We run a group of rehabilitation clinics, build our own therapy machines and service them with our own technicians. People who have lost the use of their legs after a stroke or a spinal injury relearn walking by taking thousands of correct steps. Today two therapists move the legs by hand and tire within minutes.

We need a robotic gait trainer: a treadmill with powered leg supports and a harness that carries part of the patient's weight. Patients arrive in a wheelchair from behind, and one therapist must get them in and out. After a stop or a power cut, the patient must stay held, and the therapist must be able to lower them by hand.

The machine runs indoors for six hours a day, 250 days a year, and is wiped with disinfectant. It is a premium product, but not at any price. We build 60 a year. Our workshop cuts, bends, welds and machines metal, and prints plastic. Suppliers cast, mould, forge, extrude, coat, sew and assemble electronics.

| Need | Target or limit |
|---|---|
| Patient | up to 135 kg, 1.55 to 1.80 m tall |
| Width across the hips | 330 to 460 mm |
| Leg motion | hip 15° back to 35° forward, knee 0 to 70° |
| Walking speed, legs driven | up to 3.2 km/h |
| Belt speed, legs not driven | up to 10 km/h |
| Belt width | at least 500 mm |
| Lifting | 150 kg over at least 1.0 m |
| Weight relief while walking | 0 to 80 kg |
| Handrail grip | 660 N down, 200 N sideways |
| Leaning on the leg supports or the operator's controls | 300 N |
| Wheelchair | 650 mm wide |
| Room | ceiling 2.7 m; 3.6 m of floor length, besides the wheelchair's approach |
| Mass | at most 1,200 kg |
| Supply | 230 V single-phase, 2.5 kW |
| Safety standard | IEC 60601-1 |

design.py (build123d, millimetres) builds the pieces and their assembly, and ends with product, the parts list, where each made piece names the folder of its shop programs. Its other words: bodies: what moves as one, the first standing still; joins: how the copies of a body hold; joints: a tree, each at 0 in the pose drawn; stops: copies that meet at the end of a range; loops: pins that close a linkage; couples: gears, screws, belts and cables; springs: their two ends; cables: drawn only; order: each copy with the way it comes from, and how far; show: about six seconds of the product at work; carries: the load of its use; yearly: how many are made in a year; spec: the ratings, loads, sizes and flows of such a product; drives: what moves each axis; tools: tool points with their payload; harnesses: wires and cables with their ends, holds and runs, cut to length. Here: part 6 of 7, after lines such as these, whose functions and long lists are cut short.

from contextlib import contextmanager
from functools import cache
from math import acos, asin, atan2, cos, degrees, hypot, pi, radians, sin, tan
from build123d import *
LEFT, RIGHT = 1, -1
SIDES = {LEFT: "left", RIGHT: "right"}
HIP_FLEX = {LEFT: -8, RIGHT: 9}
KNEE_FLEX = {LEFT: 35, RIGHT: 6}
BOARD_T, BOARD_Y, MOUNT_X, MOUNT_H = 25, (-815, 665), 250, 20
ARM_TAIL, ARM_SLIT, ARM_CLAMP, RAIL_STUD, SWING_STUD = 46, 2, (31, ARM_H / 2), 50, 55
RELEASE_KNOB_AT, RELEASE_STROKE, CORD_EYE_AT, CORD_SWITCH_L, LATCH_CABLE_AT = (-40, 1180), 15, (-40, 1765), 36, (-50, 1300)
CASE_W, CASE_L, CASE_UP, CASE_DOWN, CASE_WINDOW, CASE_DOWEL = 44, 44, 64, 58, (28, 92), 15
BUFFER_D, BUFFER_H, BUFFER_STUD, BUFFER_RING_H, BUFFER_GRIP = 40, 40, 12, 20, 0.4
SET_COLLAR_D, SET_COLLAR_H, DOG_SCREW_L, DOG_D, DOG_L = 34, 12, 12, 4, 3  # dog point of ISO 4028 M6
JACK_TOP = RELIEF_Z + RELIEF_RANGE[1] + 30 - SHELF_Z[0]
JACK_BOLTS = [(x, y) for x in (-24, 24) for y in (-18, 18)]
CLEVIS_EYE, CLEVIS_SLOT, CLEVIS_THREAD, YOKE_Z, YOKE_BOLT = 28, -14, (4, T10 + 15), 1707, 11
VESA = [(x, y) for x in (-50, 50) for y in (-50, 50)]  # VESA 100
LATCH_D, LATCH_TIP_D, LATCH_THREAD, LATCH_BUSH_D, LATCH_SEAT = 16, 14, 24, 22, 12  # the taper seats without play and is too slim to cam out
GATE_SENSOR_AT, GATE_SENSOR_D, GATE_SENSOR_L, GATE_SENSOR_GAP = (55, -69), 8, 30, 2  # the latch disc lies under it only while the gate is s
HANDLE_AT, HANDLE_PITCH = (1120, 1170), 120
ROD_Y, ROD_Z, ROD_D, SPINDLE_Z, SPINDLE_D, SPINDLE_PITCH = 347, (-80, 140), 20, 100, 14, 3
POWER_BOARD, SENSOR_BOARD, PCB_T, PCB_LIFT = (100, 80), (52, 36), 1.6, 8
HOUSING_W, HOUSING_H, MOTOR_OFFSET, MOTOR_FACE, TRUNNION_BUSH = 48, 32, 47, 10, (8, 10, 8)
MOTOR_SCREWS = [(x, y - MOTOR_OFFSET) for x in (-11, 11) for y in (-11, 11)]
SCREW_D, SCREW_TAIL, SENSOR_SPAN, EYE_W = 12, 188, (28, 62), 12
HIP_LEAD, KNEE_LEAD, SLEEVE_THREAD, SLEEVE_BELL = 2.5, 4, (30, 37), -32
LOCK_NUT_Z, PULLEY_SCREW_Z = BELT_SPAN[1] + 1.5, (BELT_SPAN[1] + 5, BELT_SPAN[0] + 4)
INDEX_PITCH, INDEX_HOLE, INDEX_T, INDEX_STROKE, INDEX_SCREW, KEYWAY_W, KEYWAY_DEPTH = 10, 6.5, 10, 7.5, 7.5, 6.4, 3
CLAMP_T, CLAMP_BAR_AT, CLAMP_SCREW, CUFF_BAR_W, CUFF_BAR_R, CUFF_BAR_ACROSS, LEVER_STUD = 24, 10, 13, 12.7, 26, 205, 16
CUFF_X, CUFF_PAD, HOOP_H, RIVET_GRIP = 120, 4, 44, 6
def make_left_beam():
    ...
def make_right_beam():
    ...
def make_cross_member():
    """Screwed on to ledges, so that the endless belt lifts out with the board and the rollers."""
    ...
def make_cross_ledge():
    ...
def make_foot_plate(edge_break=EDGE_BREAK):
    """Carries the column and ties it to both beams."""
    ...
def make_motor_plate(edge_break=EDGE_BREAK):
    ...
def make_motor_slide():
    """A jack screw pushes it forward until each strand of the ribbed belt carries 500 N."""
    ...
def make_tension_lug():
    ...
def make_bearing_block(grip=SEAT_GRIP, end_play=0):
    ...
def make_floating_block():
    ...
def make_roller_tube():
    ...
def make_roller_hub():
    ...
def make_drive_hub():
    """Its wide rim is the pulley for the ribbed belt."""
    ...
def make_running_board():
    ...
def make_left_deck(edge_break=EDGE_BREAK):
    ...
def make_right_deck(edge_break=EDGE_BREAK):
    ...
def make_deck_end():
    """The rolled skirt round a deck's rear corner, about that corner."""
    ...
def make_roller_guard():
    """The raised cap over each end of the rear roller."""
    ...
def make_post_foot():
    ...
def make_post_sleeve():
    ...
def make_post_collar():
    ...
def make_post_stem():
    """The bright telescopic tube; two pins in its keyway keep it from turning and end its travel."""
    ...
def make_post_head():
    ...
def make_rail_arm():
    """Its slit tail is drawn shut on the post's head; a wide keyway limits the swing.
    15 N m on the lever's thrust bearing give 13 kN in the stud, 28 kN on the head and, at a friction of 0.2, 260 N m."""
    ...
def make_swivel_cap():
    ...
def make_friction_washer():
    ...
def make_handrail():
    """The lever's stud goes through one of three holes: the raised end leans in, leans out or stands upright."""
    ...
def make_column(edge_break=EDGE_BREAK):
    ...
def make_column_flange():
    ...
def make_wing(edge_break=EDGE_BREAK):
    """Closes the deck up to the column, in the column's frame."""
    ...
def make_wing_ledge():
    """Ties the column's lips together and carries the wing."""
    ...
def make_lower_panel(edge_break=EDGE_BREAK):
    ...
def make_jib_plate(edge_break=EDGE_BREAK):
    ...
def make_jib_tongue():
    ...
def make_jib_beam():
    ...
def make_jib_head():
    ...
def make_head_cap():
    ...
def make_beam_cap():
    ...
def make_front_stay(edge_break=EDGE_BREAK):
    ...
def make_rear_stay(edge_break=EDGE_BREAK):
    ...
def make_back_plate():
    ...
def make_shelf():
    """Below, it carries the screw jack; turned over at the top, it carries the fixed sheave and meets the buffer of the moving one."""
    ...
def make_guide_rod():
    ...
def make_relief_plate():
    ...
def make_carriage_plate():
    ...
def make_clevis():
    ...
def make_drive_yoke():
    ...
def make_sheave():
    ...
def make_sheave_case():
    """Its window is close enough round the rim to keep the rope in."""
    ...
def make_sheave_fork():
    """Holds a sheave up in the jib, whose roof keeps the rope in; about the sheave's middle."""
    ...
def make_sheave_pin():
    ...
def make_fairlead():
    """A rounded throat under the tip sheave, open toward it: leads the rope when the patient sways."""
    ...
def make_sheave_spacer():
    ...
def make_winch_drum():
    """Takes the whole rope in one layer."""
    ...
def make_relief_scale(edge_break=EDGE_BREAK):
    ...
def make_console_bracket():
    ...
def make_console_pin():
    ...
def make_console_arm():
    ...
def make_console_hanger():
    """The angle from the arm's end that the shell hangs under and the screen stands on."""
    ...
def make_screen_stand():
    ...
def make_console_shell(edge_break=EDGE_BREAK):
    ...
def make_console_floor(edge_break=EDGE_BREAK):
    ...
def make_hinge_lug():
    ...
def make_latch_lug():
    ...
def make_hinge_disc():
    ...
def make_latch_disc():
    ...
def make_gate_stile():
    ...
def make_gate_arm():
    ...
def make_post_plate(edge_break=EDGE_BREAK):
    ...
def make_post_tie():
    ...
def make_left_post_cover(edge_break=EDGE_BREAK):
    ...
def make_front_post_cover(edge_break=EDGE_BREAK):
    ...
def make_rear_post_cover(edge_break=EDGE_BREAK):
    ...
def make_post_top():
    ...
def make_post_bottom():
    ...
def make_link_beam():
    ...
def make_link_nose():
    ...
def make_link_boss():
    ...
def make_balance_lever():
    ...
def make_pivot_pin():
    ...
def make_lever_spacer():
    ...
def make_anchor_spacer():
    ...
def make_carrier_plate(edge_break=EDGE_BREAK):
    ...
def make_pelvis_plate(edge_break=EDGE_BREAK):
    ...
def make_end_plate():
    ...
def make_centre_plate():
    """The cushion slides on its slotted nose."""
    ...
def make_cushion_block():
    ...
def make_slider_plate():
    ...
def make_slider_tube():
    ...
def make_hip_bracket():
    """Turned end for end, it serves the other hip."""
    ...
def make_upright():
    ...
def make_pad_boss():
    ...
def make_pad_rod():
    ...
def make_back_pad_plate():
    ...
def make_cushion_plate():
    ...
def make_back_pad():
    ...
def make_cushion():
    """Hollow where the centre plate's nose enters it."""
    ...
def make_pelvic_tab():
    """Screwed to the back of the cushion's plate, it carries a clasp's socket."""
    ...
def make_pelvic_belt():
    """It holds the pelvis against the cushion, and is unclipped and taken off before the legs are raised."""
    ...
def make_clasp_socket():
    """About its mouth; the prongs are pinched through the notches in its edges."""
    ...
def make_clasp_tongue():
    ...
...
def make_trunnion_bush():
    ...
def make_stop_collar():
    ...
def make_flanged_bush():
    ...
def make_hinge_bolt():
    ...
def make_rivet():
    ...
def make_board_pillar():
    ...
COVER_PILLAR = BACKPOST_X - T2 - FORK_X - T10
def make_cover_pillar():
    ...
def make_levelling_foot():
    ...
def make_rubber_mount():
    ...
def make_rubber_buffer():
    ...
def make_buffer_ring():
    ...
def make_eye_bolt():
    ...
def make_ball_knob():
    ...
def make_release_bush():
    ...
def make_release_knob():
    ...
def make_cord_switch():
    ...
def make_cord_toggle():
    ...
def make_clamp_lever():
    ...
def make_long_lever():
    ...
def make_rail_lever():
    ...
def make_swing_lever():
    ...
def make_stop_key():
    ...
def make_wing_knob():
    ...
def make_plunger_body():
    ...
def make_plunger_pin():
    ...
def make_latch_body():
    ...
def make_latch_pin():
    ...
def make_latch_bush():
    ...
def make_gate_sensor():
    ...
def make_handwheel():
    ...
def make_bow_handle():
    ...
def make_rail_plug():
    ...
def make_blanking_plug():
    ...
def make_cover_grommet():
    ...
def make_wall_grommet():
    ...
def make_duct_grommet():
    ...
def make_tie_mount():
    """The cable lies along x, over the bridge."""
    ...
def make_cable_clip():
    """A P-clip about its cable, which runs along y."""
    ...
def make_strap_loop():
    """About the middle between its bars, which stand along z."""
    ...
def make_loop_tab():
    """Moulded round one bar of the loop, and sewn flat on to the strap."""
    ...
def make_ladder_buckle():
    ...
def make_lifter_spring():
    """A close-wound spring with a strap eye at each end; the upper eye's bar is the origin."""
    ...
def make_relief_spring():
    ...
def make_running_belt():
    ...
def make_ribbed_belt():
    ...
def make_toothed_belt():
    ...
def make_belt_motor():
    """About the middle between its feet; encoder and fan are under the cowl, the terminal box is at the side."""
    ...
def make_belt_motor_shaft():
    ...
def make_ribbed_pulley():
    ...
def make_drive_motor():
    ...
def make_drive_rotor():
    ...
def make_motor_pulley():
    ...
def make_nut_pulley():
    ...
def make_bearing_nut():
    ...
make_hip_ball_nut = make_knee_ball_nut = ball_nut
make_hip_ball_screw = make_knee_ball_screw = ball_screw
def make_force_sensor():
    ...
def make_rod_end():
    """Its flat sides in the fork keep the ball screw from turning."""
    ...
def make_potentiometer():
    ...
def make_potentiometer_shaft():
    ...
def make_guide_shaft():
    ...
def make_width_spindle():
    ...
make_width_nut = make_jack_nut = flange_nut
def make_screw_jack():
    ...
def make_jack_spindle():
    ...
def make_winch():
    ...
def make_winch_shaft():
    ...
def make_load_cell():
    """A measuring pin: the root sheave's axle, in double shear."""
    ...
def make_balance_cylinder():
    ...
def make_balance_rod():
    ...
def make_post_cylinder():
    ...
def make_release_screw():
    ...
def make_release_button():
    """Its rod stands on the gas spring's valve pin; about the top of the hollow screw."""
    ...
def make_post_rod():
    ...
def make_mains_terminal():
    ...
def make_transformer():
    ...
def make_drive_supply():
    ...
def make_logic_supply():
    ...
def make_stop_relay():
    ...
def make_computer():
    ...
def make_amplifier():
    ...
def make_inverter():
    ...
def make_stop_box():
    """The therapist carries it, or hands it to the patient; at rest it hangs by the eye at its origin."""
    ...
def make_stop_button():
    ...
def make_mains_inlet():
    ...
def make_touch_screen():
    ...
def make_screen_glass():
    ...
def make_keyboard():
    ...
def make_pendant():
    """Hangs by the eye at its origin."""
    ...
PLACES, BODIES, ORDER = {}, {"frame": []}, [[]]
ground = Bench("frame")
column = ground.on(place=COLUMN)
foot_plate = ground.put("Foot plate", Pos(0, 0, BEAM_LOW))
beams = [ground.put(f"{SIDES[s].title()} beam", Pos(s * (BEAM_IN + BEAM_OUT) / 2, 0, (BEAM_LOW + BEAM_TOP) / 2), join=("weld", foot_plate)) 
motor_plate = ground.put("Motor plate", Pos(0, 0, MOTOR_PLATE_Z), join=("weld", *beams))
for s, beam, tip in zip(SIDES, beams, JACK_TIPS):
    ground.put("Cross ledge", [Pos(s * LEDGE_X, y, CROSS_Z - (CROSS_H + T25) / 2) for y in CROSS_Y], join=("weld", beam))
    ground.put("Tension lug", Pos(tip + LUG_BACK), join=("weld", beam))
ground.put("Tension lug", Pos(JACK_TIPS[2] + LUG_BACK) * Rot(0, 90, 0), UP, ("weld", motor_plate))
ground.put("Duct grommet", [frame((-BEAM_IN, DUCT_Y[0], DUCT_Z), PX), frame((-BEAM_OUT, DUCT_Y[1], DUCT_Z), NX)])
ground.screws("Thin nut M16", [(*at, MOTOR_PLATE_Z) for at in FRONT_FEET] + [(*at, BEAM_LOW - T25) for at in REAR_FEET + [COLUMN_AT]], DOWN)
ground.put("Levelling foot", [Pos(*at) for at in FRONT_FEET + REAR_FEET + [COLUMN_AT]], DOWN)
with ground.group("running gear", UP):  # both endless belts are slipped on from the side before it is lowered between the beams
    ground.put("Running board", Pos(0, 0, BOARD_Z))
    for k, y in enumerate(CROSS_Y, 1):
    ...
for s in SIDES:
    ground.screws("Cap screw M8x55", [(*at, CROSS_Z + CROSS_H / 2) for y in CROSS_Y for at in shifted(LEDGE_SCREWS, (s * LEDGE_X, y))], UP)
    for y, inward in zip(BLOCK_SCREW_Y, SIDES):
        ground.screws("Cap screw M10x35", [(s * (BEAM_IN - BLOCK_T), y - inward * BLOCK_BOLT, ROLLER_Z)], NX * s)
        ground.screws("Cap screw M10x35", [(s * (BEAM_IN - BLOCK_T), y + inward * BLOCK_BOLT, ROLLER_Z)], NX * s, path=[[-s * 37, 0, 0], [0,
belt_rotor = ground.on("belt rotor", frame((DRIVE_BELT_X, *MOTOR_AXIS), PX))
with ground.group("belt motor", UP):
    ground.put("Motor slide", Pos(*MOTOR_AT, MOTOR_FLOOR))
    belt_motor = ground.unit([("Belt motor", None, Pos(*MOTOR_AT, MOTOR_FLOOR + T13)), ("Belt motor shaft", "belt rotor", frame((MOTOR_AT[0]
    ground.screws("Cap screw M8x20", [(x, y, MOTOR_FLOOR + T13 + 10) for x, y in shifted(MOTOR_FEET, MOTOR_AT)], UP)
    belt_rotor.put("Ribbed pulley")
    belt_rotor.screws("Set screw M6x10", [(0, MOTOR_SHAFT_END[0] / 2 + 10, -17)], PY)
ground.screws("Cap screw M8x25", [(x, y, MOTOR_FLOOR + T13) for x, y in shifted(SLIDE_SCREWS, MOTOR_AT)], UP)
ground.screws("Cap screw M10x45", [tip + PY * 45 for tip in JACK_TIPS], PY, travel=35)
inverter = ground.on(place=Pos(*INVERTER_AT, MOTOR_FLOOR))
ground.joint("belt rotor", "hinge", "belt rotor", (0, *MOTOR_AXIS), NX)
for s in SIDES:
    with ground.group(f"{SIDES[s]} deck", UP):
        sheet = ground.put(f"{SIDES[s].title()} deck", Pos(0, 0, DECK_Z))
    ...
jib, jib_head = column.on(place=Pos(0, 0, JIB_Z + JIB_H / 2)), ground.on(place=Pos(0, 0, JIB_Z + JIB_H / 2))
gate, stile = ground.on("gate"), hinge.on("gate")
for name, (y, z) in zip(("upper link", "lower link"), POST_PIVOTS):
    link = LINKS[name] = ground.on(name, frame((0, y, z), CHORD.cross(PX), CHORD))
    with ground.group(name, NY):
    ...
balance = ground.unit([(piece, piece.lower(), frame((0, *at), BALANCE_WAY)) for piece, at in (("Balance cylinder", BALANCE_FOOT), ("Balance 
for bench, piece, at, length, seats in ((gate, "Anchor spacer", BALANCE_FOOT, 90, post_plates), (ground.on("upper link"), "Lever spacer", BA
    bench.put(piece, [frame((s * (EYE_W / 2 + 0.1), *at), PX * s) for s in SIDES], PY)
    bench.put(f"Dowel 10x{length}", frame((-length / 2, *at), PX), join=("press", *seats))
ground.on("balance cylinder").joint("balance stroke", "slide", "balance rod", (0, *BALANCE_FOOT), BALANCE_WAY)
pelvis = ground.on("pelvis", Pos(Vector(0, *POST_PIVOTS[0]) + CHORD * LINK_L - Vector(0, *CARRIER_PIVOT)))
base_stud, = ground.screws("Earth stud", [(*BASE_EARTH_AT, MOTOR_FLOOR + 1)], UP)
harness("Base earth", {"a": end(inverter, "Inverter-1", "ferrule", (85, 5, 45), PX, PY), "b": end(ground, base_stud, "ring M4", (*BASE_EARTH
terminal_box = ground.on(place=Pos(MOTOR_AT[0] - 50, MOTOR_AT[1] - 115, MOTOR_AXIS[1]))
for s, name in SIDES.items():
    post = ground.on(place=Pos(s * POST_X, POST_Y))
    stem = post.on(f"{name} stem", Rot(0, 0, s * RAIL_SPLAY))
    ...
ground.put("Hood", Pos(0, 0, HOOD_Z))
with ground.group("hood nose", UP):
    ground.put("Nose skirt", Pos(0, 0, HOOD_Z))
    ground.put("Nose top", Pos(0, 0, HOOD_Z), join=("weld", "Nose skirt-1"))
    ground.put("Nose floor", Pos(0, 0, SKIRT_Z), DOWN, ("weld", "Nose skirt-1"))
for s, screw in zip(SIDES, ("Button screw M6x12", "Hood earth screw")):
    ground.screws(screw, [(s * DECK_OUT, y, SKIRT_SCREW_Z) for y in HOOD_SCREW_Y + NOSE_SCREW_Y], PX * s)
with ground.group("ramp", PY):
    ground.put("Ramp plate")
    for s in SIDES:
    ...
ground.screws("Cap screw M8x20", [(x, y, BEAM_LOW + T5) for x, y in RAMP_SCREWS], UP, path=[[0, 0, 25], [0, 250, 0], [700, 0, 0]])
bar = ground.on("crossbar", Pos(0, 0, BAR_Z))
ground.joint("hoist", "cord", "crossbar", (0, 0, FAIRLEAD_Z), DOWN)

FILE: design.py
def stride(percent):
    """Hip and knee angles of both legs at a point of the gait cycle."""
    curve = {0: (24, 4), 12: (20, 16), 25: (9, 10), 38: (-4, 5), 50: (-14, 12), 62: (-6, 38), 75: (16, 62), 88: (27, 30)}
    points = list(curve)
    angles = {RIGHT: curve[percent], LEFT: curve[points[(points.index(percent) + 4) % 8]]}
    return {f"{SIDES[s]} {joint}": angles[s][k] - pose[s] for s in SIDES for k, (joint, pose) in enumerate((("hip", HIP_FLEX), ("knee", KNEE_FLEX)))}


SHOW = [{"move": {"relief": -120, "winch": -20, "lift": 1.5}, "seconds": 0.8}]

for k, percent in enumerate((38, 50, 62, 75, 88, 0, 12, 25) * 2):
    rise = (1, 0, 1, 2)[k % 4]
    SHOW.append({"move": {**stride(percent), "treadmill": 150 * (k + 1), "lift": 0.5 + rise, "winch": -6 - 12 * rise, "unloading": 4 - 4 * rise}, "seconds": 0.35, "steady": True})

# ---------------------------------------------------------------- the product
WHITE, COVER, SATIN, BLACK, CLOTH, BRIGHT, ZINC = "#f1eee4 paint", "#efeadb plastic", "anodised aluminium", "black plastic", "black fabric", "stainless steel", "zinc steel"
MADE = {
    ("mild steel S235", WHITE): "Foot plate, Left beam, Right beam, Cross member, Cross ledge, Motor plate, Tension lug, Left deck, Right deck, Deck end, Hood, Nose skirt, Nose top, Nose floor, Post sleeve, Column, Column flange, Wing, Wing ledge, "
                                "Hinge lug, Latch lug, Jib plate, Jib tongue, Jib beam, Jib head, Head cap, Beam cap, Front stay, Rear stay, Hinge disc, Latch disc, Gate stile, Gate arm, Post plate, Post tie, "
                                "Link beam, Link nose, Link boss, Balance lever, Back plate",
    ("mild steel S235", ZINC): "Roller tube, Roller hub, Drive hub, Motor slide, Relief plate, Carriage plate",
    ("structural steel S355", ZINC): "Shelf",
    ("structural steel S355", "black paint"): "Handrail",
    ("alloy steel 42CrMo4", "blackened steel"): "Trunnion",
    ("stainless steel 304", BRIGHT): "Post stem, Post head, Guide rod",
    ("stainless steel 420", BRIGHT): "Thigh cuff bar, Shank cuff bar",
    ("stainless steel 303", BRIGHT): "Clevis, Sheave pin, Sheave spacer, Lever spacer, Anchor spacer, Console pin, Pivot pin, Nut sleeve, Joint axle",
    ("aluminium 6061-T6", SATIN): "Bearing block, Floating block, Post foot, Post collar, Drive yoke, Sheave, Sheave case, Sheave fork, Winch drum, Carrier plate, End plate, Centre plate, Slider plate, Slider tube, Hip bracket, Upright, "
                                  "Pad boss, Pad rod, Cushion block, Drive housing, Left hip cheek, Right hip cheek, Left knee cheek, Right knee cheek, Index block, Bar clamp, Cuff clamp, Lifter arm, Lifter bar",
    ("aluminium 6061-T6", WHITE): "Rail arm, Swivel cap, Console bracket, Console arm",
    ("aluminium 6061-T6", "black paint"): "Back pad plate, Cushion plate, Crossbar, Thigh hoop, Calf hoop, Ankle hoop",
    ("aluminium 7075-T6", SATIN): "Thigh bar, Knee knuckle, Shank bar, Pelvis plate",
    ("aluminium 6063-T6", SATIN): "Thigh tube, Shank tube",
    ("aluminium 6063-T6", WHITE): "Nip bar",
    ("aluminium 5052-H32", SATIN): "Relief scale, Hip tray, Hip guard, Cover carrier",
    ("aluminium 5052-H32", "#d4d4d2 paint"): "Lower panel, Upper panel",
    ("aluminium 5052-H32", WHITE): "Head panel, Ramp plate, Ramp cheek, Ramp rib, Left post cover, Front post cover, Rear post cover, Post top, Post bottom, Screen stand, Console hanger, Console shell, Console floor",
    ("PA12", COVER): "Left outer cover, Left inner cover, Right outer cover, Right inner cover, Left hip cover, Right hip cover, Roller guard",
    ("PA12", BLACK): "Junction cover",
    ("acetal (POM)", BLACK): "Spreader, Fairlead",
    ("plywood", "plywood"): "Running board",
    ("rubber", "#3a3a3c rubber"): "Ramp mat, Friction washer",
    ("foam", "black foam"): "Back pad, Cushion, Crossbar pad",
    ("fabric", CLOTH): "Thigh band, Calf band, Ankle band, Thigh strap, Calf strap, Ankle strap, Lifter strap, Lifter tail, Foot sling, Heel strap, Pelvic tab, Pelvic belt, "
                       "Hanger, Riser, Vest, Vest belt, Belt tail, Leg loop, Leg belt, Leg strap, Groin strap, Groin tab, Groin pad",
    ("spring steel", "blackened steel"): "Relief spring",
    ("FR4", "green plastic"): "Power board, Sensor board",
}


def thread(male, d, pitch, start, end):
    ends = [list(p) if isinstance(p, tuple) else [0, 0, p] for p in (start, end)]
    return {"male": male, "d": d, "pitch": pitch, "from": ends[0], "to": ends[1]}


# What each unit is sold as: its pieces, each with finish, grams and threads
BOUGHT = {
    "levelling foot M16 x 60, pad 80": [("Levelling foot", ZINC, 420, thread(True, 16, 2, 74, 13))],
    "rubber mount 40 x 20, M8 male and female": [("Rubber mount", BLACK, 55, thread(True, 8, 1.25, 0, -10), thread(False, 8, 1.25, MOUNT_H, MOUNT_H - 12))],
    "endless treadmill running belt 590 x 3465 x 2.5": [("Running belt", "#2b2b2d rubber", 5600)],
    "ribbed belt 5PK765": [("Ribbed belt", "black rubber", 70)],
    "ribbed pulley 5PK 45, bore 24 with keyway": [("Ribbed pulley", "blackened steel", 300, thread(False, 6, 1, (0, 22, -17), (0, 12, -17)))],
    "three-phase motor IEC 90L B3, 230 V 1.5 kW 1400 rpm, with encoder, thermal cut-out and separately driven fan": [("Belt motor", "#8c9094 paint", 19000), ("Belt motor shaft", "steel", 950)],
    "vector frequency inverter 230 V 1.5 kW with encoder input, fan output, CAN and safe torque off": [("Inverter", "dark grey plastic", 1500)],
    "IEC C20 inlet module 250 V 16 A with filter, two-pole switch and 12 A fuses": [("Mains inlet", BLACK, 190)],
    "mains terminal block 250 V 24 A with earth terminals on the mounting plate": [("Mains terminal", "grey plastic", 120)],
    "earthing screw M4 with captive toothed lock washer": [("Earth stud", "brass", 2, thread(True, 4, 0.7, 0, -8))],
    "earthing button screw M5 x 12, serrated to bite through paint": [("Panel earth screw", BRIGHT, 2, thread(True, 5, 0.8, 0, -12))],
    "earthing button screw M6 x 12, serrated to bite through paint": [("Hood earth screw", BRIGHT, 4, thread(True, 6, 1, 0, -12))],
    "toroidal isolating transformer 230 V 1000 VA with thermal fuse and inrush limiter": [("Transformer", BLACK, 7000)],
    "power supply 48 V 750 W, 200% peak, with brake chopper": [("Drive supply", "aluminium", 1600)],
    "power supply 24 V 120 W with three outputs, each fused electronically at 2 A": [("Logic supply", "aluminium", 400)],
    "two-channel safety relay 24 V with watchdog and 30 A DC contactors": [("Stop relay", "yellow plastic", 380)],
    "real-time computer 24 V 25 W with CAN, Ethernet and bridge input": [("Computer", "dark grey paint", 900)],
    "two-axis servo amplifier 48 V, 2 x 8 A, 20 A peak, with CAN and brake output": [("Amplifier", "#30507c paint", 110)],
    "hoist gear motor 48 V 250 W, 120 N m at 12 rpm, with encoder, power-off brake, governed hand release and limit switches": [("Winch", "#30507c paint", 8150), ("Winch shaft", "steel", 350)],
    "worm screw jack with lead screw Tr14x3 and motor 48 V 100 W, with geared position potentiometer, cutting out at each end": [
        ("Screw jack", "#8c9094 paint", 1500, *(thread(False, 6, 1, (x, y, 0), (x, y, -14)) for x, y in JACK_BOLTS)),
        ("Jack spindle", "steel", 500, thread(True, SPINDLE_D, SPINDLE_PITCH, 0, JACK_TOP)), ("Jack nut", "bronze", 90, thread(False, SPINDLE_D, SPINDLE_PITCH, -15, 6))],
    "load cell, measuring pin 10 x 44 with flange, 5 kN, breaking at 20 kN": [("Load cell", BRIGHT, 60)],
    "lifting eye bolt M10 x 30, 230 kg": [("Rope eye", ZINC, 110, thread(True, 10, 1.5, 0, -30))],
    "sprung pull knob 32 with M12 bush and Bowden wire": [("Release bush", BRIGHT, 22, thread(True, 12, 1.75, 0, -28)), ("Release knob", BLACK, 70)],
    "pull-cord stop switch M18 x 1, latching, two contacts 24 V, with toggle eye": [("Cord switch", BRIGHT, 60, thread(True, 18, 1, 0, -CORD_SWITCH_L)), ("Cord toggle", BRIGHT, 6)],
    "lifting eye bolt DIN 580 M8, short shank": [("Eye bolt", ZINC, 50, thread(True, 8, 1.25, 0, -9))],
    "set collar 5/8 inch": [("Stop collar", "blackened steel", 60, thread(False, 6, 1, (0, -17, 6), (0, -8, 6)))],
    "dog point set screw ISO 4028 M6 x 12, 45H": [("Dog point screw", "blackened steel", 2, thread(True, 6, 1, 0, DOG_L - DOG_SCREW_L))],
    "rubber buffer 40 x 40, 70 Shore A, stud M8 x 12": [("Rubber buffer", "black rubber", 85, thread(True, 8, 1.25, 0, -BUFFER_STUD))],
    "rubber buffer ring 34 x 20 for 5/8 inch rod, 70 Shore A": [("Buffer ring", "black rubber", 17)],
    "flanged bronze bush 16 x 20 x 11.5": [("Flanged bush", "bronze", 15)],
    "bronze bush 20 x 23 x 15": [("Slide bush", "bronze", 12)],
    "bronze bush 10 x 14 x 15": [("Spindle bush", "bronze", 9)],
    "steel-backed PTFE bush 8 x 10 x 8": [("Trunnion bush", "bronze", 2)],
    "shoulder screw ISO 7379 16 x 20, M12": [("Hinge bolt", "blackened steel", 75, thread(True, 12, 1.75, 0, -18))],
    "wave spring washer 16.2 x 22 x 0.25, 2 high when free": [("Wave washer", BRIGHT, 0.4)],
    "large washer DIN 9021 M8": [("Pin washer", BRIGHT, 6)],
    "support washer 15 x 20 x 1.5": [("Shim", "steel", 2)],
    "sprung index plunger 6 mm, M12": [("Plunger body", BRIGHT, 16, thread(True, 12, 1.75, 0, -INDEX_T)), ("Plunger pin", BLACK, 14)],
    "sprung index plunger with hardened taper pin 16 mm, M24 x 2, and a switch that closes when it is home": [("Latch body", BRIGHT, 120, thread(True, LATCH_THREAD, 2, 0, -17)), ("Latch pin", BLACK, 95)],
    "inductive proximity switch M8 x 1 x 30, 24 V PNP, normally open, range 3 mm, with lead": [("Gate sensor", BRIGHT, 12, thread(True, GATE_SENSOR_D, 1, GATE_SENSOR_L, 0))],
    "hardened taper bush 16 x 22 x 12 for index plungers": [("Latch bush", "blackened steel", 19)],
    "gas traction spring 2200 N with trimming valve, stroke 200, eyes 10": [("Balance cylinder", "black paint", 1250), ("Balance rod", "chrome", 230)],
    "rigid-locking gas spring 120 N, holding 3 kN, stroke 325, M8 studs": [("Post cylinder", "black paint", 620, thread(True, 8, 1.25, 0, -10)), ("Post rod", "chrome", 240, thread(True, 8, 1.25, 0, 10))],
    "push-button release for locking gas springs, hollow screw M6, rod 3 x 120": [("Release screw", BRIGHT, 4, thread(True, 6, 1, -4, -20)), ("Release button", BRIGHT, 19)],
    "ribbed plug for round tube 38.1": [("Rail plug", BLACK, 8)],
    "ribbed blanking plug 12": [("Blanking plug", BLACK, 1)],
    "bow handle 120, M6": [("Bow handle", BLACK, 55, *(thread(False, 6, 1, (s * HANDLE_PITCH / 2, 0, 0), (s * HANDLE_PITCH / 2, 0, 14)) for s in SIDES))],
    "ball knob 32 with M8 stud": [("Ball knob", BLACK, 45, thread(True, 8, 1.25, 0, -15))],
    "clamp lever M6 x 16": [("Clamp lever", BLACK, 22, thread(True, 6, 1, LEVER_STUD, 0))],
    "clamp lever M6 x 32": [("Long lever", BLACK, 26, thread(True, 6, 1, 2 * LEVER_STUD, 0))],
    "clamp lever M8 x 50": [("Rail lever", BLACK, 62, thread(True, 8, 1.25, RAIL_STUD, 0))],
    "clamp lever M10 x 55 with thrust bearing, handle 108": [("Swing lever", BLACK, 130, thread(True, 10, 1.5, SWING_STUD, 0))],
    "square key 12 x 12 x 56, round ends": [("Stop key", "steel", 60)],
    "wing knob M6 x 16": [("Wing knob", BLACK, 10, thread(True, 6, 1, LEVER_STUD, 0))],
    "spoked handwheel 100 with handle, bore 10": [("Handwheel", BLACK, 130, thread(False, 6, 1, (0, 13, 6), (0, 5, 6)))],
    "hardened ground shaft 20 h6 x 460": [("Guide shaft", "chrome", 1130)],
    "right and left hand lead screw Tr14x3 with flange nuts": [("Width spindle", "blackened steel", 500), ("Width nut", BLACK, 20)],
    "DC motor 48 V 150 W, 40 x 71, with shaft flat and encoder": [
        ("Drive motor", "black paint", 480, *(thread(False, 3, 0.5, (x, y + MOTOR_OFFSET, 0), (x, y + MOTOR_OFFSET, -6)) for x, y in MOTOR_SCREWS)), ("Drive rotor", "steel", 21)],
    "timing pulley HTD 3M 20 teeth, bore 6": [("Motor pulley", "aluminium", 11, thread(False, 3, 0.5, (0, -7, PULLEY_SCREW_Z[0]), (0, -3, PULLEY_SCREW_Z[0])))],
    "timing pulley HTD 3M 40 teeth, bore 20": [("Nut pulley", "aluminium", 23, thread(False, 4, 0.7, (0, 17, PULLEY_SCREW_Z[1]), (0, 10, PULLEY_SCREW_Z[1])))],
    "timing belt HTD 186-3M-9": [("Toothed belt", "black rubber", 4)],
    "bearing lock nut KM4": [("Bearing nut", "steel", 19, thread(False, 20, 1, 0, 6))],
    "ball screw 12 x 2.5 with wipers, nut nose M20x1, end M8": [("Hip ball nut", "steel", 85, thread(True, 20, 1, SLEEVE_BELL, SLEEVE_BELL + 9)), ("Hip ball screw", "steel", 105, thread(True, 8, 1.25, SENSOR_SPAN[1], SENSOR_SPAN[1] - 11))],
    "ball screw 12 x 4 with wipers, nut nose M20x1, end M8": [("Knee ball nut", "steel", 85, thread(True, 20, 1, SLEEVE_BELL, SLEEVE_BELL + 9)), ("Knee ball screw", "steel", 100, thread(True, 8, 1.25, SENSOR_SPAN[1], SENSOR_SPAN[1] - 11))],
    "in-line force sensor 5 kN, M8": [("Force sensor", BRIGHT, 50, thread(False, 8, 1.25, SENSOR_SPAN[0], SENSOR_SPAN[0] + 13), thread(False, 8, 1.25, SENSOR_SPAN[1], SENSOR_SPAN[1] - 13))],
    "rod eye M8 male with bronze bush 8 x 12": [("Rod end", ZINC, 32, thread(True, 8, 1.25, 14, SENSOR_SPAN[0] + 11))],
    "servo potentiometer 5 k, flange mount, shaft 6": [("Potentiometer", "#30507c plastic", 14), ("Potentiometer shaft", "steel", 6)],
    "hex pillar M3 x 8, male and female": [("Board pillar", "brass", 2, thread(True, 3, 0.5, 0, -3), thread(False, 3, 0.5, PCB_LIFT, PCB_LIFT - 6))],
    "hex pillar M6 x 35, male and female": [("Cover pillar", ZINC, 22, thread(True, 6, 1, 0, -9), thread(False, 6, 1, COVER_PILLAR, COVER_PILLAR - 13))],
    "split strain-relief grommet 15, bore 9": [("Cover grommet", "black rubber", 2)],
    "rubber grommet 25, bore 20": [("Wall grommet", "black rubber", 4)],
    "screw-gate snap hook 8 x 100": [("Snap hook", BRIGHT, 95)],
    "ladder buckle 20": [("Ladder buckle", BLACK, 4)],
    "welded rectangular loop 50, wire 3, in a sew-on plastic tab": [("Strap loop", BRIGHT, 7), ("Loop tab", BLACK, 2)],
    "sew-on hook-and-loop fastener 50 x 130": [("Thigh fastener", CLOTH, 5)],
    "sew-on hook-and-loop fastener 50 x 85": [("Calf fastener", CLOTH, 3)],
    "sew-on hook-and-loop fastener 50 x 70": [("Ankle fastener", CLOTH, 3)],
    "steel strap adjuster 45": [("Strap adjuster", BRIGHT, 60)],
    "side-release buckle 38, holding 2 kN": [("Vest buckle", BLACK, 24)],
    "two-part side-release clasp 38, holding 1 kN": [("Clasp socket", BLACK, 14), ("Clasp tongue", BLACK, 12)],
    "foot lifter spring 22 x 72 with strap eyes": [("Lifter spring", BRIGHT, 62)],
    "touch panel computer 15 inch 24 V 40 W, VESA 100": [("Touch screen", "white plastic", 3300, *(thread(False, 4, 0.7, (x, y, 0), (x, y, 10)) for x, y in VESA)), ("Screen glass", "#22343c plastic", 450)],
    "washable cordless keyboard": [("Keyboard", "white plastic", 450)],
    "emergency stop box, two contacts 24 V, with attention button": [("Stop box", BLACK, 150), ("Stop button", "red plastic", 20)],
    "hand pendant 24 V, six buttons": [("Pendant", "#e2e0d6 plastic", 170)],
    "nylon P-clip 9": [("Cable clip", BLACK, 1)],
    "self-adhesive cable tie mount 19 x 19": [("Tie mount", "white plastic", 1)],
    "rubber grommet 25, bore 20, long": [("Duct grommet", "black rubber", 5)],
}
STANDARDS = {"Cap screw": "ISO4762", "Button screw": "ISO7380", "Countersunk screw": "ISO10642", "Set screw": "ISO4026", "Lock nut": "ISO10511", "Thin nut": "ISO4035", "Clinch nut": "CLINCH",
             "Dowel": "hardened dowel pin ISO 8734", "Inner ring": "BEARING", "Outer ring": "BEARING"}

PIECES = {name: {"folder": name.lower().replace(" ", "_"), "material": material, "finish": finish} for (material, finish), names in MADE.items() for name in names.split(", ")}
for sold_as, parts in BOUGHT.items():
    for name, finish, grams, *threads in parts:
        PIECES[name] = {"bought": sold_as, "finish": finish, "grams": grams, **({"threads": threads} if threads else {}), **{"material": soft for soft in ("rubber", "fabric") if soft in finish}}
for name in PLACES:
    kind, _, size = name.rpartition(" ")
    if kind in STANDARDS:
        PIECES[name] = {"bought": f"{STANDARDS[kind]} {size}", "finish": BRIGHT}
    if kind == "Dowel":
        d, length = map(int, size.split("x"))
        PIECES[name].update(finish="steel", grams=round(pi / 4 * d * d * length * 0.00785))
PIECES["Rivet"] = {"bought": f"RIVET 4x{RIVET_GRIP}", "set": True}
for name, grams in (("Inner ring 7904", 12), ("Outer ring 7904", 24)):
    PIECES[name] = {"bought": "angular contact ball bearing 7904, 20 x 37 x 9", "finish": "steel", "grams": grams}
for name, grams in (("Inner ring 4202", 24), ("Outer ring 4202", 47)):
    PIECES[name] = {"bought": "sealed double-row ball bearing 4202, 15 x 35 x 14, static rating 7.5 kN", "finish": "steel", "grams": grams}
PIECES["Nut sleeve"]["threads"] = [thread(False, 20, 1, SLEEVE_BELL, SLEEVE_BELL + 10), thread(True, 20, 1, *SLEEVE_THREAD)]
PIECES["Clevis"]["threads"] = [thread(True, 10, 1.5, *CLEVIS_THREAD)]
PIECES["Sheave case"]["threads"] = [thread(False, 10, 1.5, CASE_UP, CASE_WINDOW[1] / 2), thread(False, 8, 1.25, -CASE_DOWN, -CASE_WINDOW[1] / 2)]


def copies(piece, shape):
    return [place * shape for place in PLACES[piece]]


if __name__ == "__main__":
    assembly = Compound(children=[
        *copies("Foot plate", make_foot_plate()),  # Foot plate
        *copies("Left beam", make_left_beam()),  # Left beam
        *copies("Right beam", make_right_beam()),  # Right beam
        *copies("Motor plate", make_motor_plate()),  # Motor plate
        *copies("Cross ledge", make_cross_ledge()),  # Cross ledge
        *copies("Tension lug", make_tension_lug()),  # Tension lug
        *copies("Duct grommet", make_duct_grommet()),  # Duct grommet
        *copies("Thin nut M16", make_thin_nut(16)),  # Thin nut M16
        *copies("Levelling foot", make_levelling_foot()),  # Levelling foot
        *copies("Running board", make_running_board()),  # Running board
        *copies("Cross member", make_cross_member()),  # Cross member
        *copies("Rubber mount", make_rubber_mount()),  # Rubber mount
        *copies("Countersunk screw M8x35", make_countersunk_screw(8, 35)),  # Countersunk screw M8x35
        *copies("Roller tube", make_roller_tube()),  # Roller tube
        *copies("Drive hub", make_drive_hub()),  # Drive hub
        *copies("Roller hub", make_roller_hub()),  # Roller hub
        *copies("Bearing block", make_bearing_block()),  # Bearing block
        *copies("Outer ring 6204", make_outer_ring("6204")),  # Outer ring 6204
        *copies("Inner ring 6204", make_inner_ring("6204")),  # Inner ring 6204
        *copies("Floating block", make_floating_block()),  # Floating block
        *copies("Running belt", make_running_belt()),  # Running belt
        *copies("Ribbed belt", make_ribbed_belt()),  # Ribbed belt
        *copies("Cap screw M8x55", make_cap_screw(8, 55)),  # Cap screw M8x55
        *copies("Cap screw M10x35", make_cap_screw(10, 35)),  # Cap screw M10x35
        *copies("Motor slide", make_motor_slide()),  # Motor slide
        *copies("Belt motor", make_belt_motor()),  # Belt motor
        *copies("Belt motor shaft", make_belt_motor_shaft()),  # Belt motor shaft
        *copies("Cap screw M8x20", make_cap_screw(8, 20)),  # Cap screw M8x20
        *copies("Ribbed pulley", make_ribbed_pulley()),  # Ribbed pulley
        *copies("Set screw M6x10", make_set_screw(6, 10)),  # Set screw M6x10
        *copies("Cap screw M8x25", make_cap_screw(8, 25)),  # Cap screw M8x25
        *copies("Cap screw M10x45", make_cap_screw(10, 45)),  # Cap screw M10x45
        *copies("Inverter", make_inverter()),  # Inverter
        *copies("Cap screw M4x8", make_cap_screw(4, 8)),  # Cap screw M4x8
        *copies("Left deck", make_left_deck()),  # Left deck
        *copies("Deck end", make_deck_end()),  # Deck end
        *copies("Button screw M6x12", make_button_screw(6, 12)),  # Button screw M6x12
        *copies("Roller guard", make_roller_guard()),  # Roller guard
        *copies("Button screw M3x10", make_button_screw(3, 10)),  # Button screw M3x10
        *copies("Right deck", make_right_deck()),  # Right deck
        *copies("Column flange", make_column_flange()),  # Column flange
        *copies("Column", make_column()),  # Column
        *copies("Hinge lug", make_hinge_lug()),  # Hinge lug
        *copies("Latch lug", make_latch_lug()),  # Latch lug
        *copies("Wing ledge", make_wing_ledge()),  # Wing ledge
        *copies("Wing", make_wing()),  # Wing
        *copies("Flanged bush", make_flanged_bush()),  # Flanged bush
        *copies("Console bracket", make_console_bracket()),  # Console bracket
        *copies("Console pin", make_console_pin()),  # Console pin
        *copies("Relief scale", make_relief_scale()),  # Relief scale
        *copies("Cap screw M16x45", make_cap_screw(16, 45)),  # Cap screw M16x45
        *copies("Back plate", make_back_plate()),  # Back plate
        *copies("Shelf", make_shelf()),  # Shelf
        *copies("Cap screw M8x16", make_cap_screw(8, 16)),  # Cap screw M8x16
        *copies("Screw jack", make_screw_jack()),  # Screw jack
        *copies("Jack spindle", make_jack_spindle()),  # Jack spindle
        *copies("Cap screw M6x20", make_cap_screw(6, 20)),  # Cap screw M6x20
        *copies("Guide rod", make_guide_rod()),  # Guide rod
        *copies("Stop collar", make_stop_collar()),  # Stop collar
        *copies("Relief plate", make_relief_plate()),  # Relief plate
        *copies("Eye bolt", make_eye_bolt()),  # Eye bolt
        *copies("Jack nut", make_jack_nut()),  # Jack nut
        *copies("Cap screw M4x16", make_cap_screw(4, 16)),  # Cap screw M4x16
        *copies("Dog point screw", make_dog_point_screw()),  # Dog point screw
        *copies("Buffer ring", make_buffer_ring()),  # Buffer ring
        *copies("Carriage plate", make_carriage_plate()),  # Carriage plate
        *copies("Clevis", make_clevis()),  # Clevis
        *copies("Sheave case", make_sheave_case()),  # Sheave case
        *copies("Dowel 5x16", make_dowel(5, 16)),  # Dowel 5x16
        *copies("Sheave", make_sheave()),  # Sheave
        *copies("Outer ring 6200", make_outer_ring("6200")),  # Outer ring 6200
        *copies("Inner ring 6200", make_inner_ring("6200")),  # Inner ring 6200
        *copies("Sheave spacer", make_sheave_spacer()),  # Sheave spacer
        *copies("Cap screw M10x60", make_cap_screw(10, 60)),  # Cap screw M10x60
        *copies("Lock nut M10", make_lock_nut(10)),  # Lock nut M10
        *copies("Rubber buffer", make_rubber_buffer()),  # Rubber buffer
        *copies("Board pillar", make_board_pillar()),  # Board pillar
        *copies("Sensor board", make_sensor_board()),  # Sensor board
        *copies("Cap screw M3x6", make_cap_screw(3, 6)),  # Cap screw M3x6
        *copies("Drive yoke", make_drive_yoke()),  # Drive yoke
        *copies("Drive housing", make_drive_housing()),  # Drive housing
        *copies("Trunnion bush", make_trunnion_bush()),  # Trunnion bush
        *copies("Outer ring 7904", make_outer_ring("7904")),  # Outer ring 7904
        *copies("Inner ring 7904", make_inner_ring("7904")),  # Inner ring 7904
        *copies("Drive motor", make_drive_motor()),  # Drive motor
        *copies("Drive rotor", make_drive_rotor()),  # Drive rotor
        *copies("Nut sleeve", make_nut_sleeve()),  # Nut sleeve
        *copies("Nut pulley", make_nut_pulley()),  # Nut pulley
        *copies("Bearing nut", make_bearing_nut()),  # Bearing nut
        *copies("Set screw M4x6", make_set_screw(4, 6)),  # Set screw M4x6
        *copies("Motor pulley", make_motor_pulley()),  # Motor pulley
        *copies("Set screw M3x4", make_set_screw(3, 4)),  # Set screw M3x4
        *copies("Toothed belt", make_toothed_belt()),  # Toothed belt
        *copies("Knee ball nut", make_knee_ball_nut()),  # Knee ball nut
        *copies("Knee ball screw", make_knee_ball_screw()),  # Knee ball screw
        *copies("Force sensor", make_force_sensor()),  # Force sensor
        *copies("Thin nut M8", make_thin_nut(8)),  # Thin nut M8
        *copies("Rod end", make_rod_end()),  # Rod end
        *copies("Trunnion", make_trunnion()),  # Trunnion
        *copies("Button screw M4x8", make_button_screw(4, 8)),  # Button screw M4x8
        *copies("Dowel 8x28", make_dowel(8, 28)),  # Dowel 8x28
        *copies("Relief spring", make_relief_spring()),  # Relief spring
        *copies("Cap screw M10x25", make_cap_screw(10, 25)),  # Cap screw M10x25
        *copies("Winch", make_winch()),  # Winch
        *copies("Winch shaft", make_winch_shaft()),  # Winch shaft
        *copies("Winch drum", make_winch_drum()),  # Winch drum
        *copies("Dowel 8x40", make_dowel(8, 40)),  # Dowel 8x40
        *copies("Transformer", make_transformer()),  # Transformer
        *copies("Cap screw M8x80", make_cap_screw(8, 80)),  # Cap screw M8x80
        *copies("Mains terminal", make_mains_terminal()),  # Mains terminal
        *copies("Drive supply", make_drive_supply()),  # Drive supply
        *copies("Logic supply", make_logic_supply()),  # Logic supply
        *copies("Stop relay", make_stop_relay()),  # Stop relay
        *copies("Computer", make_computer()),  # Computer
        *copies("Amplifier", make_amplifier()),  # Amplifier
        *copies("Power board", make_power_board()),  # Power board
        *copies("Cap screw M6x16", make_cap_screw(6, 16)),  # Cap screw M6x16
        *copies("Dowel 5x36", make_dowel(5, 36)),  # Dowel 5x36
        *copies("Mains inlet", make_mains_inlet()),  # Mains inlet
        *copies("Cap screw M4x10", make_cap_screw(4, 10)),  # Cap screw M4x10
        *copies("Wall grommet", make_wall_grommet()),  # Wall grommet
        *copies("Release bush", make_release_bush()),  # Release bush
        *copies("Release knob", make_release_knob()),  # Release knob
        *copies("Cord switch", make_cord_switch()),  # Cord switch
        *copies("Cord toggle", make_cord_toggle()),  # Cord toggle
        *copies("Jib plate", make_jib_plate()),  # Jib plate
        *copies("Jib tongue", make_jib_tongue()),  # Jib tongue
        *copies("Jib beam", make_jib_beam()),  # Jib beam
        *copies("Jib head", make_jib_head()),  # Jib head
        *copies("Beam cap", make_beam_cap()),  # Beam cap
        *copies("Head cap", make_head_cap()),  # Head cap
        *copies("Front stay", make_front_stay()),  # Front stay
        *copies("Rear stay", make_rear_stay()),  # Rear stay
        *copies("Sheave fork", make_sheave_fork()),  # Sheave fork
        *copies("Load cell", make_load_cell()),  # Load cell
        *copies("Button screw M4x12", make_button_screw(4, 12)),  # Button screw M4x12
        *copies("Button screw M8x16", make_button_screw(8, 16)),  # Button screw M8x16
        *copies("Sheave pin", make_sheave_pin()),  # Sheave pin
        *copies("Fairlead", make_fairlead()),  # Fairlead
        *copies("Button screw M5x16", make_button_screw(5, 16)),  # Button screw M5x16
        *copies("Button screw M10x20", make_button_screw(10, 20)),  # Button screw M10x20
        *copies("Gate stile", make_gate_stile()),  # Gate stile
        *copies("Hinge disc", make_hinge_disc()),  # Hinge disc
        *copies("Latch disc", make_latch_disc()),  # Latch disc
        *copies("Gate arm", make_gate_arm()),  # Gate arm
        *copies("Post plate", make_post_plate()),  # Post plate
        *copies("Post tie", make_post_tie()),  # Post tie
        *copies("Latch bush", make_latch_bush()),  # Latch bush
        *copies("Hinge bolt", make_hinge_bolt()),  # Hinge bolt
        *copies("Dowel 12x30", make_dowel(12, 30)),  # Dowel 12x30
        *copies("Latch body", make_latch_body()),  # Latch body
        *copies("Latch pin", make_latch_pin()),  # Latch pin
        *copies("Gate sensor", make_gate_sensor()),  # Gate sensor
        *copies("Thin nut M8x1", make_thin_nut(8)),  # Thin nut M8x1
        *copies("Link beam", make_link_beam()),  # Link beam
        *copies("Link nose", make_link_nose()),  # Link nose
        *copies("Link boss", make_link_boss()),  # Link boss
        *copies("Balance lever", make_balance_lever()),  # Balance lever
        *copies("Pivot pin", make_pivot_pin()),  # Pivot pin
        *copies("Wave washer", make_wave_washer()),  # Wave washer
        *copies("Pin washer", make_pin_washer()),  # Pin washer
        *copies("Balance cylinder", make_balance_cylinder()),  # Balance cylinder
        *copies("Balance rod", make_balance_rod()),  # Balance rod
        *copies("Anchor spacer", make_anchor_spacer()),  # Anchor spacer
        *copies("Dowel 10x90", make_dowel(10, 90)),  # Dowel 10x90
        *copies("Lever spacer", make_lever_spacer()),  # Lever spacer
        *copies("Dowel 10x60", make_dowel(10, 60)),  # Dowel 10x60
        *copies("Pelvis plate", make_pelvis_plate()),  # Pelvis plate
        *copies("Carrier plate", make_carrier_plate()),  # Carrier plate
        *copies("Button screw M5x20", make_button_screw(5, 20)),  # Button screw M5x20
        *copies("Centre plate", make_centre_plate()),  # Centre plate
        *copies("Guide shaft", make_guide_shaft()),  # Guide shaft
        *copies("Width spindle", make_width_spindle()),  # Width spindle
        *copies("Hip bracket", make_hip_bracket()),  # Hip bracket
        *copies("Slider plate", make_slider_plate()),  # Slider plate
        *copies("Slide bush", make_slide_bush()),  # Slide bush
        *copies("Slider tube", make_slider_tube()),  # Slider tube
        *copies("Width nut", make_width_nut()),  # Width nut
        *copies("End plate", make_end_plate()),  # End plate
        *copies("Spindle bush", make_spindle_bush()),  # Spindle bush
        *copies("Ball knob", make_ball_knob()),  # Ball knob
        *copies("Handwheel", make_handwheel()),  # Handwheel
        *copies("Upright", make_upright()),  # Upright
        *copies("Button screw M6x20", make_button_screw(6, 20)),  # Button screw M6x20
        *copies("Pad boss", make_pad_boss()),  # Pad boss
        *copies("Long lever", make_long_lever()),  # Long lever
        *copies("Pad rod", make_pad_rod()),  # Pad rod
        *copies("Clamp lever", make_clamp_lever()),  # Clamp lever
        *copies("Back pad plate", make_back_pad_plate()),  # Back pad plate
        *copies("Countersunk screw M6x20", make_countersunk_screw(6, 20)),  # Countersunk screw M6x20
        *copies("Back pad", make_back_pad()),  # Back pad
        *copies("Cushion plate", make_cushion_plate()),  # Cushion plate
        *copies("Cushion block", make_cushion_block()),  # Cushion block
        *copies("Cushion", make_cushion()),  # Cushion
        *copies("Pelvic tab", make_pelvic_tab()),  # Pelvic tab
        *copies("Button screw M5x8", make_button_screw(5, 8)),  # Button screw M5x8
        *copies("Clasp socket", make_clasp_socket()),  # Clasp socket
        *copies("Clasp tongue", make_clasp_tongue()),  # Clasp tongue
        *copies("Pelvic belt", make_pelvic_belt()),  # Pelvic belt
        *copies("Thigh bar", make_thigh_bar()),  # Thigh bar
        *copies("Joint axle", make_joint_axle()),  # Joint axle
        *copies("Shim", make_shim()),  # Shim
        *copies("Left hip cheek", make_left_hip_cheek()),  # Left hip cheek
        *copies("Outer ring 4202", make_outer_ring("4202")),  # Outer ring 4202
        *copies("Inner ring 4202", make_inner_ring("4202")),  # Inner ring 4202
        *copies("Right hip cheek", make_right_hip_cheek()),  # Right hip cheek
        *copies("Dowel 8x60", make_dowel(8, 60)),  # Dowel 8x60
        *copies("Potentiometer", make_potentiometer()),  # Potentiometer
        *copies("Potentiometer shaft", make_potentiometer_shaft()),  # Potentiometer shaft
        *copies("Hip ball nut", make_hip_ball_nut()),  # Hip ball nut
        *copies("Hip ball screw", make_hip_ball_screw()),  # Hip ball screw
        *copies("Hip tray", make_hip_tray()),  # Hip tray
        *copies("Knee knuckle", make_knee_knuckle()),  # Knee knuckle
        *copies("Shank tube", make_shank_tube()),  # Shank tube
        *copies("Button screw M6x25", make_button_screw(6, 25)),  # Button screw M6x25
        *copies("Left knee cheek", make_left_knee_cheek()),  # Left knee cheek
        *copies("Right knee cheek", make_right_knee_cheek()),  # Right knee cheek
        *copies("Thigh tube", make_thigh_tube()),  # Thigh tube
        *copies("Cap screw M5x25", make_cap_screw(5, 25)),  # Cap screw M5x25
        *copies("Cover carrier", make_cover_carrier()),  # Cover carrier
        *copies("Clinch nut M4", make_clinch_nut(4)),  # Clinch nut M4
        *copies("Button screw M5x30", make_button_screw(5, 30)),  # Button screw M5x30
        *copies("Shank bar", make_shank_bar()),  # Shank bar

        *copies("Blanking plug", make_blanking_plug()),  # Blanking plug
        *copies("Wing knob", make_wing_knob()),  # Wing knob
        *copies("Index block", make_index_block()),  # Index block
        *copies("Plunger body", make_plunger_body()),  # Plunger body
        *copies("Plunger pin", make_plunger_pin()),  # Plunger pin
        *copies("Bar clamp", make_bar_clamp()),  # Bar clamp
        *copies("Console shell", make_console_shell()),  # Console shell
        *copies("Console floor", make_console_floor()),  # Console floor
        *copies("Console hanger", make_console_hanger()),  # Console hanger
        *copies("Screen stand", make_screen_stand()),  # Screen stand
        *copies("Console arm", make_console_arm()),  # Console arm
        *copies("Dowel 8x20", make_dowel(8, 20)),  # Dowel 8x20
        *copies("Touch screen", make_touch_screen()),  # Touch screen
        *copies("Screen glass", make_screen_glass()),  # Screen glass
        *copies("Cap screw M4x12", make_cap_screw(4, 12)),  # Cap screw M4x12
        *copies("Stop box", make_stop_box()),  # Stop box
        *copies("Stop button", make_stop_button()),  # Stop button
        *copies("Pendant", make_pendant()),  # Pendant
        *copies("Lock nut M4", make_lock_nut(4)),  # Lock nut M4
        *copies("Friction washer", make_friction_washer()),  # Friction washer
        *copies("Swivel cap", make_swivel_cap()),  # Swivel cap
        *copies("Keyboard", make_keyboard()),  # Keyboard
        *copies("Earth stud", make_earth_stud()),  # Earth stud
        *copies("Tie mount", make_tie_mount()),  # Tie mount
        *copies("Cable clip", make_cable_clip()),  # Cable clip
        *copies("Left inner cover", make_left_inner_cover()),  # Left inner cover
        *copies("Button screw M4x16", make_button_screw(4, 16)),  # Button screw M4x16
        *copies("Cover grommet", make_cover_grommet()),  # Cover grommet
        *copies("Left outer cover", make_left_outer_cover()),  # Left outer cover
        *copies("Hip guard", make_hip_guard()),  # Hip guard
        *copies("Left hip cover", make_left_hip_cover()),  # Left hip cover
        *copies("Button screw M4x25", make_button_screw(4, 25)),  # Button screw M4x25
        *copies("Thigh strap", make_thigh_strap()),  # Thigh strap
        *copies("Thigh fastener", make_thigh_fastener()),  # Thigh fastener
        *copies("Thigh hoop", make_thigh_hoop()),  # Thigh hoop
        *copies("Rivet", make_rivet()),  # Rivet
        *copies("Cuff clamp", make_cuff_clamp()),  # Cuff clamp
        *copies("Button screw M5x12", make_button_screw(5, 12)),  # Button screw M5x12
        *copies("Thigh band", make_thigh_band()),  # Thigh band
        *copies("Thigh cuff bar", make_thigh_cuff_bar()),  # Thigh cuff bar
        *copies("Strap loop", make_strap_loop()),  # Strap loop
        *copies("Loop tab", make_loop_tab()),  # Loop tab
        *copies("Calf strap", make_calf_strap()),  # Calf strap
        *copies("Calf fastener", make_calf_fastener()),  # Calf fastener
        *copies("Calf hoop", make_calf_hoop()),  # Calf hoop
        *copies("Calf band", make_calf_band()),  # Calf band
        *copies("Shank cuff bar", make_shank_cuff_bar()),  # Shank cuff bar
        *copies("Ankle strap", make_ankle_strap()),  # Ankle strap
        *copies("Ankle fastener", make_ankle_fastener()),  # Ankle fastener
        *copies("Ankle hoop", make_ankle_hoop()),  # Ankle hoop
        *copies("Ankle band", make_ankle_band()),  # Ankle band
        *copies("Lifter arm", make_lifter_arm()),  # Lifter arm
        *copies("Cap screw M5x16", make_cap_screw(5, 16)),  # Cap screw M5x16
        *copies("Lifter bar", make_lifter_bar()),  # Lifter bar
        *copies("Lifter strap", make_lifter_strap()),  # Lifter strap
        *copies("Ladder buckle", make_ladder_buckle()),  # Ladder buckle
        *copies("Lifter tail", make_lifter_tail()),  # Lifter tail
        *copies("Lifter spring", make_lifter_spring()),  # Lifter spring
        *copies("Foot sling", make_foot_sling()),  # Foot sling
        *copies("Heel strap", make_heel_strap()),  # Heel strap
        *copies("Right inner cover", make_right_inner_cover()),  # Right inner cover
        *copies("Right outer cover", make_right_outer_cover()),  # Right outer cover
        *copies("Right hip cover", make_right_hip_cover()),  # Right hip cover
        *copies("Junction cover", make_junction_cover()),  # Junction cover
        *copies("Cap screw M4x50", make_cap_screw(4, 50)),  # Cap screw M4x50
        *copies("Cover pillar", make_cover_pillar()),  # Cover pillar
        *copies("Left post cover", make_left_post_cover()),  # Left post cover
        *copies("Post top", make_post_top()),  # Post top
        *copies("Post bottom", make_post_bottom()),  # Post bottom
        *copies("Bow handle", make_bow_handle()),  # Bow handle
        *copies("Front post cover", make_front_post_cover()),  # Front post cover
        *copies("Rear post cover", make_rear_post_cover()),  # Rear post cover
        *copies("Post foot", make_post_foot()),  # Post foot
        *copies("Cap screw M10x90", make_cap_screw(10, 90)),  # Cap screw M10x90
        *copies("Post cylinder", make_post_cylinder()),  # Post cylinder
        *copies("Post rod", make_post_rod()),  # Post rod
        *copies("Post sleeve", make_post_sleeve()),  # Post sleeve
        *copies("Post stem", make_post_stem()),  # Post stem
        *copies("Post head", make_post_head()),  # Post head
        *copies("Stop key", make_stop_key()),  # Stop key
        *copies("Post collar", make_post_collar()),  # Post collar
        *copies("Dowel 10x20", make_dowel(10, 20)),  # Dowel 10x20
        *copies("Rail arm", make_rail_arm()),  # Rail arm
        *copies("Swing lever", make_swing_lever()),  # Swing lever
        *copies("Release screw", make_release_screw()),  # Release screw
        *copies("Release button", make_release_button()),  # Release button
        *copies("Handrail", make_handrail()),  # Handrail
        *copies("Rail plug", make_rail_plug()),  # Rail plug
        *copies("Rail lever", make_rail_lever()),  # Rail lever
        *copies("Lower panel", make_lower_panel()),  # Lower panel
